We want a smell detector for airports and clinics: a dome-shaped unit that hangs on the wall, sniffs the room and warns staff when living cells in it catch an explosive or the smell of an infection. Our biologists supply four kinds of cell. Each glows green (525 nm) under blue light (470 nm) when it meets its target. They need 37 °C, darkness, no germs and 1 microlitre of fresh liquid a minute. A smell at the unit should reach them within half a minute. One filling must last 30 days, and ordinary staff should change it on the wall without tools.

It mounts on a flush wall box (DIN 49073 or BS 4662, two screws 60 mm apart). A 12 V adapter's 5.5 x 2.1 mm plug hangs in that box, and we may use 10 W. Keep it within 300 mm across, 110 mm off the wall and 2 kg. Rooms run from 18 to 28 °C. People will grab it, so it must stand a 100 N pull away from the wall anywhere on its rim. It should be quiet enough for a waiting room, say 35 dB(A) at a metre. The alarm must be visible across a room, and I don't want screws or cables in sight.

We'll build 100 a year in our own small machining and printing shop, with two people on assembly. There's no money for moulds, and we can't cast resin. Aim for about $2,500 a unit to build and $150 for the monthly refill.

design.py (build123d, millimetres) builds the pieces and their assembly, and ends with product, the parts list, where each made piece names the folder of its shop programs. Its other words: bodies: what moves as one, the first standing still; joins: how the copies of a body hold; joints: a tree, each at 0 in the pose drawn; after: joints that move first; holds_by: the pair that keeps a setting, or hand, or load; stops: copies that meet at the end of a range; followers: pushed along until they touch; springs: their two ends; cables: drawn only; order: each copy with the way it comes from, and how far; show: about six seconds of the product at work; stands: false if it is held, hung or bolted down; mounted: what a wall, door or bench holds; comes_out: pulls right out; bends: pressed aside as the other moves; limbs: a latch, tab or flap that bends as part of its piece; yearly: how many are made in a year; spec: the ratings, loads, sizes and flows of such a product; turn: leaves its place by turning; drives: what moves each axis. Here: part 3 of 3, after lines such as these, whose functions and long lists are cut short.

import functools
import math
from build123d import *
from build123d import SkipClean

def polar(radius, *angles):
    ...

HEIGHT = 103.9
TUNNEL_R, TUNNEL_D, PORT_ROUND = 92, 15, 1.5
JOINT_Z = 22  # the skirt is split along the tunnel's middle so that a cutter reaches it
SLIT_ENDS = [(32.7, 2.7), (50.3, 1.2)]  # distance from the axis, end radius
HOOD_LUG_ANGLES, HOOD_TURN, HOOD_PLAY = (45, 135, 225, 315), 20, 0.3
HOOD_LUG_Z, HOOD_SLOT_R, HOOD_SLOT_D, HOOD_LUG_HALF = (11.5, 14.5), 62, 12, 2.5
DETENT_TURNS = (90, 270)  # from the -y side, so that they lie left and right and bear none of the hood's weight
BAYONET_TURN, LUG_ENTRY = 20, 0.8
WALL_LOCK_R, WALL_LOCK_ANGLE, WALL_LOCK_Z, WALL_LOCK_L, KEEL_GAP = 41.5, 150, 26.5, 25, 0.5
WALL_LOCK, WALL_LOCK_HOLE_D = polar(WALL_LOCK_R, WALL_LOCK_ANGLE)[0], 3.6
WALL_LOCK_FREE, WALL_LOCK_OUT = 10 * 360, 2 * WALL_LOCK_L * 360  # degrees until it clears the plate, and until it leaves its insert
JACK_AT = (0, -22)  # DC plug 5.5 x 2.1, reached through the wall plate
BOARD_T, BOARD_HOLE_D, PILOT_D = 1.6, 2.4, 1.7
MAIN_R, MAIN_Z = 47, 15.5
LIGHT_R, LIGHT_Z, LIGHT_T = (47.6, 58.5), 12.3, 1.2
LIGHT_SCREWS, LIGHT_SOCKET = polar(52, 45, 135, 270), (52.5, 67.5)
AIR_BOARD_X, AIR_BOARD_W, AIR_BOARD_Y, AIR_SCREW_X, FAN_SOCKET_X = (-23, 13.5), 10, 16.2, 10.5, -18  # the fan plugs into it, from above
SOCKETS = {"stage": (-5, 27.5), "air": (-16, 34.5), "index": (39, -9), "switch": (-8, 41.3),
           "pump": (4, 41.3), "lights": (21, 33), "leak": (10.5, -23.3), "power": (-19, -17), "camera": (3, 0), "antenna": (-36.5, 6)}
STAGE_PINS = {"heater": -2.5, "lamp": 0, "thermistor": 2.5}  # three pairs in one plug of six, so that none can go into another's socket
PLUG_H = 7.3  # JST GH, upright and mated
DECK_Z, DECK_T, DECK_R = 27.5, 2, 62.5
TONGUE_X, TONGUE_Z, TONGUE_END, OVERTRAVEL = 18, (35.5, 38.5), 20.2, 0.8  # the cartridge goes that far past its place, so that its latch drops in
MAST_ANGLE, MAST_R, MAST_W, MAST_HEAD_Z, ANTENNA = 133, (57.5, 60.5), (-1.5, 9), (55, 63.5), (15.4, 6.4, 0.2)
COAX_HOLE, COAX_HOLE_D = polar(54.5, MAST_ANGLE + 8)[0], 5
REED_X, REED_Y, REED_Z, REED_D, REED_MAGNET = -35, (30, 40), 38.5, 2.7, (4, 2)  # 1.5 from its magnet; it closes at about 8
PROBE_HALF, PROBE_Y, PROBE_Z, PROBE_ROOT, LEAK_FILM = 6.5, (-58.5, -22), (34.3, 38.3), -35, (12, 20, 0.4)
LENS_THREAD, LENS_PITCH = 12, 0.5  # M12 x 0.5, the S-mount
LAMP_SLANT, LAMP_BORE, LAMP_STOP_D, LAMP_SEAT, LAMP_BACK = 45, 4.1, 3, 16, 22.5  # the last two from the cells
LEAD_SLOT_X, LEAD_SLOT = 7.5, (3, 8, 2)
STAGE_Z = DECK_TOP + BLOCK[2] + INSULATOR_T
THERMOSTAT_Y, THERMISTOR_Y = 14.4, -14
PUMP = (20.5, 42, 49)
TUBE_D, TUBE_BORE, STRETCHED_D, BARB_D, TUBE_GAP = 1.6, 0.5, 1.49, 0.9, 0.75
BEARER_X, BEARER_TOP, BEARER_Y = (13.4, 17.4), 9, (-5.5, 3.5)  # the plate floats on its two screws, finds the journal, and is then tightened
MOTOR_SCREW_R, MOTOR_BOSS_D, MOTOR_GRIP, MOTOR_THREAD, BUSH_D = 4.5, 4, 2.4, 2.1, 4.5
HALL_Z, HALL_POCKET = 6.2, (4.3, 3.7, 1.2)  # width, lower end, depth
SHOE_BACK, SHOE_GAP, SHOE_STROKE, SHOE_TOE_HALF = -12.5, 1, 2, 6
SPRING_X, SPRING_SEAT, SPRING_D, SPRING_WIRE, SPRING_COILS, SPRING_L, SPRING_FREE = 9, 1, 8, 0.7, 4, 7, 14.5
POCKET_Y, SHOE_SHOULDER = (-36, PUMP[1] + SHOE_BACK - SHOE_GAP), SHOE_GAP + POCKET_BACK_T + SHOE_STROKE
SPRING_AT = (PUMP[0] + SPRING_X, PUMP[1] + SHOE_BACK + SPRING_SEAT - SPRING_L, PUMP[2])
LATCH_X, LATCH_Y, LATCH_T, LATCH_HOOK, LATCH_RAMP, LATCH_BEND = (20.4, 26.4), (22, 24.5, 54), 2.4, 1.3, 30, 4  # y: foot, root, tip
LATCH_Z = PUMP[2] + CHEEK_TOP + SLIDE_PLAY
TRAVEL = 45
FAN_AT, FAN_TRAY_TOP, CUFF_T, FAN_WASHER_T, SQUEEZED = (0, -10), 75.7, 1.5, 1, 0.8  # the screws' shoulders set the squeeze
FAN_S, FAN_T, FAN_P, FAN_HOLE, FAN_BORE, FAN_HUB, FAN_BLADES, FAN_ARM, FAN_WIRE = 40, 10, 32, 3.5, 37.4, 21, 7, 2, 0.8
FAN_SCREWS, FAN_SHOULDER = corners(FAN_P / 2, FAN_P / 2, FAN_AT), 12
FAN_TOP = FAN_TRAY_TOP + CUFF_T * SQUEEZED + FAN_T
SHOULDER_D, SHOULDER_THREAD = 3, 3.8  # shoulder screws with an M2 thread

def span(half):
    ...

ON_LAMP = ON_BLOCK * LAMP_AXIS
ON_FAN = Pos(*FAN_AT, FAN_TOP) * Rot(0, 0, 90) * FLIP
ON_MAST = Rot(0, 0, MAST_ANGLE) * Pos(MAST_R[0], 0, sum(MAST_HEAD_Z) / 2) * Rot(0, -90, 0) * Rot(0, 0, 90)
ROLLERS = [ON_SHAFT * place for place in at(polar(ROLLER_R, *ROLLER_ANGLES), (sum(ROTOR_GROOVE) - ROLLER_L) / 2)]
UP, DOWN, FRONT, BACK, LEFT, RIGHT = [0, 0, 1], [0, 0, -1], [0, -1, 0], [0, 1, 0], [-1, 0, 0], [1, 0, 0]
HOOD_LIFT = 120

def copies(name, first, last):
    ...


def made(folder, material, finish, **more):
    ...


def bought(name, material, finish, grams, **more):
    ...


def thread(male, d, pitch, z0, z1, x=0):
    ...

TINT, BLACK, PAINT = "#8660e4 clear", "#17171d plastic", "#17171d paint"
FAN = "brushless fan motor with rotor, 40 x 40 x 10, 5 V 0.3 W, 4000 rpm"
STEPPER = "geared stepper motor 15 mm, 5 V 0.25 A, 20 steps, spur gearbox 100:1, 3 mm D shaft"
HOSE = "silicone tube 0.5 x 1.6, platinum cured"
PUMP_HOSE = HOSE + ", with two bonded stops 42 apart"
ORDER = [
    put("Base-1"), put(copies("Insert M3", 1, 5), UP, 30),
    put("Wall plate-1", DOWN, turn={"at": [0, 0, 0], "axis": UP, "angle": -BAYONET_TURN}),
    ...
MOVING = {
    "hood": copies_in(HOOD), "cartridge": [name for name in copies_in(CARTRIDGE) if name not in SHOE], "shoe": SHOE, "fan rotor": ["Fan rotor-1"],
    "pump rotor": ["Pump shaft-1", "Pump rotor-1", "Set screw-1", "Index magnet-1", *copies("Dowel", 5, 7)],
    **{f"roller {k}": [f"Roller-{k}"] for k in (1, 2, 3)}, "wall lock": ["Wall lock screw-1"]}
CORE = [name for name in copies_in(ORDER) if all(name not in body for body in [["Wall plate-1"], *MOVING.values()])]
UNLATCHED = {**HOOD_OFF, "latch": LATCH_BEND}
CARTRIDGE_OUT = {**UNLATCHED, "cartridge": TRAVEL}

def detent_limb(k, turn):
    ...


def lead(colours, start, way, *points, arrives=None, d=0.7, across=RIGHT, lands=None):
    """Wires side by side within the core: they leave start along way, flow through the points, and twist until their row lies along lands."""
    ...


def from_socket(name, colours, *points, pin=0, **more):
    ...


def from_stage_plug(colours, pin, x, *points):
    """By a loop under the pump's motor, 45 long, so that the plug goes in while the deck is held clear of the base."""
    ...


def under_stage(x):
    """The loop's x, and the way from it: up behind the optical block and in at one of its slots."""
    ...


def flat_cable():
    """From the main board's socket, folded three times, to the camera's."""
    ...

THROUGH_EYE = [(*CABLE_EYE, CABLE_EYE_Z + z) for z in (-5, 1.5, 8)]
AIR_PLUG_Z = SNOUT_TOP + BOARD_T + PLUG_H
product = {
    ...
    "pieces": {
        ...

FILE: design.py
        "Seal frame": made("seal_frame", "aluminium 6061-T6", "black paint"),  # PTFE coat
        "Biochip": made("biochip", "acrylic", "clear"),
        "Chip floor": made("chip_floor", "acrylic", "clear"),
        "Vent plate": made("vent_plate", "acrylic", BLACK),
        "Chip gasket": made("chip_gasket", "foam", "grey foam"),  # both gaskets are self-adhesive closed-cell silicone sponge
        "Riser gasket": made("riser_gasket", "foam", "grey foam"),
        "Fan cuff": made("fan_cuff", "silicone", "grey rubber"),
        "Fan frame": bought(FAN, "pbt, glass-filled", "black plastic", 9.9),
        "Fan rotor": bought(FAN, "pbt, glass-filled, on a steel ring magnet", "dark grey plastic", 6.8),
        "Fan leads": bought(FAN, "copper wire in pvc", "red, black and yellow plastic", 0.17),
        "Fan washer": bought("silicone washer 3 x 6 x 1", "silicone", "black rubber", 0.03),
        "Pump motor": bought(STEPPER, "steel", "zinc steel", 14, threads=[thread(False, 1.6, 0.35, 0, -MOTOR_THREAD, x) for x in span(MOTOR_SCREW_R)]),
        "Pump shaft": bought(STEPPER, "steel", "steel", 1),
        "Bush": bought("flanged plain bush 3 x 4.5 x 5, flange 7.5, plastic", "filled pa6 with solid lubricant", "dark grey plastic", 0.09),
        "Hall switch": bought("Hall switch DRV5032, TO-92, 3.3 V", "epoxy", "black plastic", 0.1),
        "Index magnet": {"bought": "MAGNET 2x1"},
        "Reed switch": bought("reed switch, moulded 2.7 x 10, two leads, normally open, 30 V 0.25 A", "pbt", "black plastic", 0.2),
        "Cartridge magnet": {"bought": "MAGNET 4x2"},
        "Leak sensor": bought("leak sensor film 12 x 20, comb electrodes, 3.3 V", "polyimide", "gold", 0.2),
        "Antenna": bought("flexible antenna 2.4 GHz, 15.4 x 6.4, self-adhesive, on 150 of 1.13 coax with a U.FL plug", "polyimide", "black plastic", 0.05),
        "Lens": bought("board lens M12 x 0.5, f 3.6 mm, F2", "glass", "black plastic", 3.5, threads=[thread(True, LENS_THREAD, LENS_PITCH, 8, 0)]),  # sees 19 x 12 of the chip
        "Focus tape": bought("black polyester tape 16 x 12, self-adhesive", "PET", "black plastic", 0.03),
        "Retaining ring": bought("retaining ring M12 x 0.5", "acetal", "black plastic", 0.1, threads=[thread(True, LENS_THREAD, LENS_PITCH, 1.5, 0)]),
        "Emission filter": bought("band-pass filter 525 nm, 11 x 2", "glass", "#58c878 clear", 0.5),
        "Excitation filter": bought("band-pass filter 470 nm, 4 x 1", "glass", "#4070e8 clear", 0.03),
        "Excitation lamp": {"bought": "LED 3", "finish": "#4070e8 clear"},  # 470 nm, 20 mA
        "Lamp sleeve": bought("silicone sleeve 3 x 4.3 x 4.5, black", "silicone", "black rubber", 0.04),
        "Stage window": bought("sapphire window 16 x 1", "glass", "clear", 0.8),
        "Foil heater": bought("polyimide foil heater ring 22 x 14, 12 V 3 W, self-adhesive", "polyimide", "#c87820 plastic", 0.2),
        "Thermostat": bought("bimetal thermostat cut-out 13.5 x 5.4 x 2.4, 42 C, opens when hot, 2 A", "pbt", "white plastic", 0.5),
        "Thermistor": bought("film thermistor NTC 10k", "polyimide", "#c87820 plastic", 0.05),
        "Power jack": {"bought": "JACK 5.5x2.1"},
        "Jack nut": {"bought": "ISO4035 M8x1"},
        "Dust filter": bought("air filter disc 25 x 3, open polyester felt, class M5", "felt", "white felt", 0.2),
        "Gas membrane": bought("PTFE membrane disc 13, pores 0.1 um, cold adhesive printed round the channel", "PTFE", "white plastic", 0.02),
        "Port stub": bought("needle tube 20G, 0.9 x 8", "stainless steel 316", "stainless steel", 0.02),
        "Bubble trap": bought("in-line bubble trap with capped PTFE vent, barbs for 0.5 tube", "PC", "white plastic", 0.5),
        "Feed pouch": bought("barrier film pouch 50 mL, spout at the bottom, filled with culture medium", "barrier film", "#7a2c48 plastic", 53),
        "Waste pouch": bought("barrier film pouch 50 mL, empty, non-return spout 30 mbar", "barrier film", "#4a4a58 plastic", 3),  # no air is sucked into the chip
        "Pump tube": bought(PUMP_HOSE, "silicone", "#e8b0c0 rubber", 0.36, tube=TUBE_D),
        "Tube stop": bought(PUMP_HOSE, "silicone", "white rubber", 0.014),
        "Feed tube": bought(HOSE, "silicone", "#e8b0c0 rubber", 0.05, tube=TUBE_D),
        "Waste tube": bought(HOSE, "silicone", "#e8b0c0 rubber", 0.07, tube=TUBE_D),
        "Wall lock screw": bought("cap screw M3 x 25, threaded up to its head, with a nylon locking patch", "steel", "blackened steel", 1.9,
                                  threads=[thread(True, 3, 0.5, 0, -WALL_LOCK_L)]),
        "Chassis screw": {"bought": "ISO7380 M3x6"},
        "Manifold screw": {"bought": "ISO7380 M3x8"},
        "Small screw": {"bought": "ISO4762 M2x6"},
        **{name: bought(f"shoulder screw 3 x {length}, M2, socket head", "stainless steel 304", "stainless steel", grams,
                        threads=[thread(True, 2, 0.4, -length, -length - SHOULDER_THREAD)])
           for name, length, grams in (("Fan screw", FAN_SHOULDER, 1), ("Shoe screw", SHOE_SHOULDER, 0.65))},
        "Stage screw": {"bought": "ISO10642 M2x10"},
        "Plate screw": {"bought": "ISO4762 M2x8"},
        "Motor screw": {"bought": "ISO7045 M1.6x4"},
        "Tapping screw": {"bought": "TAPPING 2.2x6.5"},
        "Set screw": {"bought": "ISO4026 M2x6"},
        "Dowel": bought("oversize dowel pin 2.02 x 8, hardened and ground", "hardened steel", "hardened steel", 0.2),
        "Insert M2": {"bought": "INSERT M2x3"},
        "Insert M3": {"bought": "INSERT M3x4"},
    },
    "bodies": {"wall": ["Wall plate-1"], "core": CORE, **MOVING},
    # The small set screws and all screws of pump, fan and optics get thread lock.
    "joins": [
        ["Skirt ring-1", "Shell-1", "glue"],
        ["Dome-1", "Skirt ring-1", "snap"],
        *[[name, host, "press"] for host, names in {  # knurled inserts, melted in
            "Base-1": copies("Insert M3", 1, 5), "Chassis-1": copies("Insert M3", 6, 8),
            "Manifold-1": copies("Insert M2", 1, 6)}.items() for name in names],
        *[[name, host, "press"] for host, names in {
            "Optical block-1": copies("Dowel", 1, 2) + ["Lamp sleeve-1"], "Lamp sleeve-1": ["Excitation lamp-1"], "Pump bracket-1": copies("Dowel", 3, 4),
            "Pump rotor-1": copies("Dowel", 5, 7), "Bearing plate-1": ["Bush-1"]}.items() for name in names],
        *[[name, host, "glue"] for host, names in {  # films, gaskets and vent plate by cold adhesive; the vent plate shuts the membrane in
            "Heat plate-1": ["Stage window-1", "Foil heater-1", "Thermostat-1", "Thermistor-1"], "Pump rotor-1": ["Index magnet-1"],
            "Bearing plate-1": ["Hall switch-1"], "Base-1": ["Riser gasket-1"], "Chassis-1": ["Leak sensor-1", "Reed switch-1", "Riser gasket-2", "Antenna-1"],
            "Manifold-1": ["Chip gasket-1"], "Chip gasket-1": ["Seal frame-1"], "Optical block-1": ["Focus tape-1"],
            "Biochip-1": ["Chip floor-1", "Port stub-1", "Port stub-2", "Vent plate-1"],
            "Carrier-1": ["Cartridge lid-1", "Cartridge magnet-1", "Dowel-8", "Dowel-9"]}.items() for name in names],
        *[[tube, barb, "press"] for tube, barbs in {
            "Pump tube-1": ["Feed pouch-1", "Bubble trap-1"], "Feed tube-1": ["Bubble trap-1", "Port stub-2"],
            "Waste tube-1": ["Port stub-1", "Waste pouch-1"]}.items() for barb in barbs],
    ],
    "joints": [
        {"name": "bayonet", "type": "hinge", "on": "wall", "moves": "core", "at": [0, 0, 0], "axis": UP, "range": [0, BAYONET_TURN],
         "after": {**CARTRIDGE_OUT, "wall lock": WALL_LOCK_FREE}, "holds_by": ["Wall lock screw-1", "Wall plate-1"]},
        {"name": "wall lock", "type": "screw", "on": "core", "moves": "wall lock", "at": [*WALL_LOCK, WALL_LOCK_Z], "axis": UP, "pitch": 0.5,
         "range": [0, WALL_LOCK_OUT], "comes_out": True, "after": CARTRIDGE_OUT},
        {"name": "fan", "type": "hinge", "on": "core", "moves": "fan rotor", "at": [*FAN_AT, FAN_TOP], "axis": DOWN},
        {"name": "pump", "type": "hinge", "on": "core", "moves": "pump rotor", "at": list(PUMP), "axis": LEFT},
        *[{"name": f"roller {k}", "type": "hinge", "on": "pump rotor", "moves": f"roller {k}", "at": list(place.position), "axis": RIGHT} for k, place in enumerate(ROLLERS, 1)],
        {"name": "hood", "type": "turn-slide", "on": "core", "moves": "hood", "at": [0, 0, HOOD_LUG_Z[1]], "axis": UP,
         "range": {"turn": [0, HOOD_TURN], "slide": [0, HOOD_LIFT]}, "comes_out": True, "after": {"hood.turn": HOOD_TURN},
         "holds_by": ["Base-1", "Skirt ring-1"]},
        {"name": "cartridge", "type": "slide", "on": "core", "moves": "cartridge", "at": [0, 0, sum(TONGUE_Z) / 2], "axis": FRONT, "range": [-OVERTRAVEL, TRAVEL],
         "comes_out": True, "after": UNLATCHED, "holds_by": ["Carrier-1", "Pump bracket-1"]},
        {"name": "shoe", "type": "slide", "on": "cartridge", "moves": "shoe", "at": list(SPRING_AT), "axis": BACK, "range": [-SHOE_GAP, SHOE_STROKE]},
    ],
    "limbs": [*[detent_limb(k, turn) for k, turn in enumerate(DETENT_TURNS, 1)],
              {"name": "latch", "of": "Carrier-1", "box": [[LATCH_X[0] - 0.1, POCKET_Y[1] + 0.1, LATCH_Z - 2], [LATCH_X[1] + 0.1, LATCH_Y[2] + 0.1, LATCH_Z + LATCH_T + 0.1]],
               "at": [sum(LATCH_X) / 2, LATCH_Y[1], LATCH_Z + LATCH_T / 2], "axis": RIGHT, "range": [0, LATCH_BEND]}],
    "springs": [{"copy": "Shoe spring-1", "from": ["cartridge", list(SPRING_AT)], "to": ["shoe", [SPRING_AT[0], SPRING_AT[1] + SPRING_L, SPRING_AT[2]]]}],
    "followers": [{"joint": "shoe", "between": ["Pump shoe-1", "Pump bracket-1"], "toward": 1},
                  *[{"joint": f"detent {k}", "between": [f"detent {k}", "Skirt ring-1"], "toward": -1} for k in (1, 2)]],
    "bends": [[name, "Pump shoe-1"] for name in ("Pump tube-1", *copies("Tube stop", 1, 2))],
    "stops": [{"joint": "bayonet", "at": turn, "between": ["Base-1", "Wall plate-1"]} for turn in (0, BAYONET_TURN)]
    + [{"joint": "hood.turn", "at": turn, "between": ["Skirt ring-1", "Base-1"]} for turn in (0, HOOD_TURN)]
    + [{"joint": "cartridge", "at": -OVERTRAVEL, "between": ["Carrier-1", "Chassis-1"]},
       {"joint": "shoe", "at": -SHOE_GAP, "between": ["Pump shoe-1", "Carrier-1"]}, {"joint": "shoe", "at": SHOE_STROKE, "between": ["Shoe screw-1", "Carrier-1"]}],
    # The fan's 0.3 W give 0.2 mN m at 4,000 rpm. The pump's 0.5 mN m stepper gives 35 mN m after 100:1 at 70%, and the tube takes about 30.
    # A turn moves 10 microlitres; ten steps every 3 s make a tenth of a turn a minute, and use 43 mL in thirty days.
    "drives": [{"joint": "fan", "by": ["Fan frame-1", "Fan rotor-1"], "rated": 0.0002, "peak": 0.0004, "speed": 24000},
               {"joint": "pump", "by": ["Pump motor-1", "Pump shaft-1"], "rated": 0.035, "peak": 0.05, "speed": 60}],

    # 12 V, 2 A: outside adapter, jack, power lead, fuse F1 (1.5 A), diode D1. Feeds the heater (0.25 A) and the converter.
    # 5 V, 2 A: converter U1. Feeds the pump (2 x 0.25 A), the fan (0.06 A), the lamp (0.02 A) and the light ring (dimmed to 0.6 A).
    # 3.3 V, 2 A: converter U2. Feeds the processor (0.1 A, and 0.35 A while its radio sends), the camera (0.1 A) and the sensors.
    # Pump: bridges U4 (1 A each), pump lead; its Hall switch: index lead, in the order of its legs (3.3 V, ground, output). Lamp: Q3, stage plug.
    # Fan: Q2, air lead to the air sensor board, and its own lead from there. Radio: coax to the antenna.
    # Heater: Q1, stage plug, through the 42 C thermostat; read by the thermistor, on the same plug. Q1's gate is on a pin that has no pull-up
    # at reset, and 4k7 hold it low, so the heater is off unless it is driven. Camera: flat cable, with its standby line.
    # Air sensor (air lead), leak film and reed switch (a lead each): processor inputs. There is no stop button:
    # the reed's contact feeds the bridge's enable and the gates of Q1 and Q3, so they stop when the cartridge is out.
    # The camera finds the four wells in each frame, and reports a cartridge that lies over 0.5 short of its latch.
    # Heat: the camera sleeps unless it is woken, for one lit and one dark frame a second, an eighth of the time: 0.04 W, which put the
    # stage 0.5 K at most over the housing's air. At the inlet: processor and camera 0.47 W, fan 0.35, lamp and pump 0.1, dark light ring 0.09.
    # This 1 W leaves through the housing at 5 K/W, so in a room of 30 C the unheated stage stands at 35.5 C. At an alarm the light ring
    # flashes between the frames, for a twentieth of the time (0.18 W): 36.4 C. The heater stays in control, and nothing ever blanks the alarm.
    "cables": [
        *lead("red black", (JACK_AT[0] - 2.8, JACK_AT[1] + 1.8, 21.5), (-2, 1, -0.4), (-14.5, -17, 19.9), arrives=LEFT, d=1.3, across=BACK),
        *from_stage_plug("black", STAGE_PINS["heater"] + 0.5, *under_stage(0.5 - LEAD_SLOT_X), (-6.9, THERMOSTAT_Y - 0.5, STAGE_Z - 2.4)),
        *lead("black", (6.9, THERMOSTAT_Y - 2, STAGE_Z - 0.8), FRONT, (6.8, 6.5, STAGE_Z - 0.6)),
        *from_stage_plug("red", STAGE_PINS["heater"] - 0.5, *under_stage(-0.5 - LEAD_SLOT_X), (-8, 12, STAGE_Z - 2.2), (-7, 6.5, STAGE_Z - 0.6)),
        *from_stage_plug("white white", STAGE_PINS["thermistor"], *under_stage(LEAD_SLOT_X), (7.7, 12.5, 52), (7.9, 4, 52.5), (7.2, -8, 52.9),
                         (3, THERMISTOR_Y + 0.5, STAGE_Z - 0.8)),
        *from_stage_plug("black blue", STAGE_PINS["lamp"], 0, (0, 22.5, 37), tuple((ON_LAMP * Pos(0, 0, -LAMP_BACK - 4)).position)),
        *from_socket("air", "red yellow blue black orange brown white", (-16.5, 34.5, 29.5), (-20, 34.5, 37.5), *THROUGH_EYE, (-23.5, 33, 71.5), (-21, 29, 82.5),
                     (-12, 23.5, 89.5), (-3, 18, 88.5), (0, AIR_BOARD_Y, AIR_PLUG_Z), arrives=DOWN, d=0.6, across=LEFT, lands=RIGHT),
        *lead("red black yellow", (ON_FAN * Pos(0, -FAN_S / 2 - 2, FAN_WIRE / 2)).position, LEFT, (-28, -4, 86.5), (-26, 8, 87.5), (-20.5, 14.5, 87),
              (FAN_SOCKET_X, AIR_BOARD_Y, AIR_PLUG_Z), arrives=DOWN, across=BACK),
        *from_socket("switch", "yellow yellow", (-9.2, 41.2, 27.2), (-12.5, 40.8, 28.2), (-18, 39.2, 25.8), (-28, 34, 23.5), (-35, 33, 23.5), (-38, 37.5, 23.5), (-34, 41, 23.5), (-26.5, 42, 24),
                     (-22.3, 42.3, 28.5), (-23, 43, 34), (-28, 44.5, 37.8), (-33, 44, 38.5), (REED_X, REED_Y[1], REED_Z), arrives=FRONT),
        *lead("grey", (*SOCKETS["antenna"], MAIN_Z + BOARD_T + 3), LEFT, (-40.6, 4.2, 20.5), (-42, -1, 21.5), (-42, -13, 22.5), (-43.6, -17, 22.5), (-47.5, -18.5, 22.5),
              (-51.4, -17, 22.5), (-53, -13, 22.5), (-51, 2, 22.5), (-45, 17, 22.5),
              (-43, 28.5, 22.5), (*COAX_HOLE, DECK_Z + 1), (-42.3, 36.5, 39.5), (ON_MAST * Pos(0, -ANTENNA[1] / 2, 0.8)).position, arrives=UP, d=1.13),
        *from_socket("pump", "orange yellow brown black", (4, 42, 28.5), (4, 46, 31), (4, 55, 31), (4, 58, 33.5), (4, 55, 36), (4, 45, 36),
                     (4, PUMP[1], PUMP[2] - 9.5), arrives=UP),
        *from_socket("index", "red black green", (39, -9.7, 26.2), (39, -11.5, 26.9), (39.1, -13.5, 26.3), (39.6, -18, 24.1), (41, -26, 23.5),
                     (45.5, -30, 23.5), (50, -25, 23.5), (49, 0, 23.5), (44.5, 17, 23.5), (43.5, 29, 23.8),
                     (43.5, 34, 28.5), (43.5, 34.5, 39.5), (42.5, 38, 57.5), (39, 41, 64), (PUMP[0] + BEARER_X[0] + 0.5, PUMP[1], PUMP[2] + HALL_Z + 4.5),
                     arrives=DOWN, across=LEFT),
        *from_socket("leak", "white black", (13, -23.3, 26.5), (22, -23.3, 25), (34, -23.3, 24), (37.5, -26.5, 24), (34, -29.7, 24), (15, -29.7, 24.5),
                     (11, -29.7, 29.5), (10.3, -29.7, 36.5), (7, -32, 41.5), (2, -39, PROBE_Z[1] + 0.6), d=0.6, across=BACK),
        *from_socket("lights", "red red green black black", (20.9, 35.2, 26.6), (20.6, 40, 24.1), (20.2, 45.8, 23.7),
                     (*polar(*LIGHT_SOCKET)[0], LIGHT_Z + LIGHT_T + PLUG_H), arrives=DOWN),
        *flat_cable(),
    ],
    "order": ORDER,
    "show": [  # the rollers roll on the tube, 3.4 turns to the rotor's one
        {"move": {"fan": 1080, "pump": 60, **{f"roller {k}": 204 for k in (1, 2, 3)}}, "light": True, "seconds": 1, "steady": True},
        {"move": {"hood.turn": HOOD_TURN}, "seconds": 0.4},
        {"move": {"hood.slide": HOOD_LIFT}, "seconds": 0.7},
        {"move": {"fan": 3240, "pump": 180, **{f"roller {k}": 612 for k in (1, 2, 3)}}, "seconds": 1.6, "steady": True},
        {"move": {"latch": LATCH_BEND}, "seconds": 0.2},
        {"move": {"cartridge": TRAVEL}, "seconds": 0.6},
        {"move": {"wall lock": WALL_LOCK_FREE}, "seconds": 0.2},
        {"move": {"bayonet": BAYONET_TURN}, "seconds": 0.3},
        {"move": {"bayonet": 0}, "seconds": 0.3},
        {"move": {"wall lock": 0}, "seconds": 0.2},
        {"move": {"cartridge": 0}, "seconds": 0.5},
        {"move": {"latch": 0}, "seconds": 0.1},
        {"move": {"hood.slide": 0}, "seconds": 0.6},
        {"move": {"hood.turn": 0}, "seconds": 0.3},
    ],
    "stands": False,
    "mounted": ["Wall plate-1"],
    "spec": {"size": [260, 260, HEIGHT], "grams": 1800,
             "flows": [{"of": "air", "in": [*polar(TUNNEL_R, 90)[0], JOINT_Z], "out": [0, -SLIT_ENDS[0][0] - 2, 94.1], "bore": 1.5}],
             "loads": [{"on": "Shell-1", "newtons": 100, "way": UP, "at": [0, 125, 20.5]}],  # a hand pulls at the rim
             "volts": 12, "watts": 10, "hot": {"Foil heater-1": 42}, "mates": [["Wall plate-1", "PCD 60"]]},
}
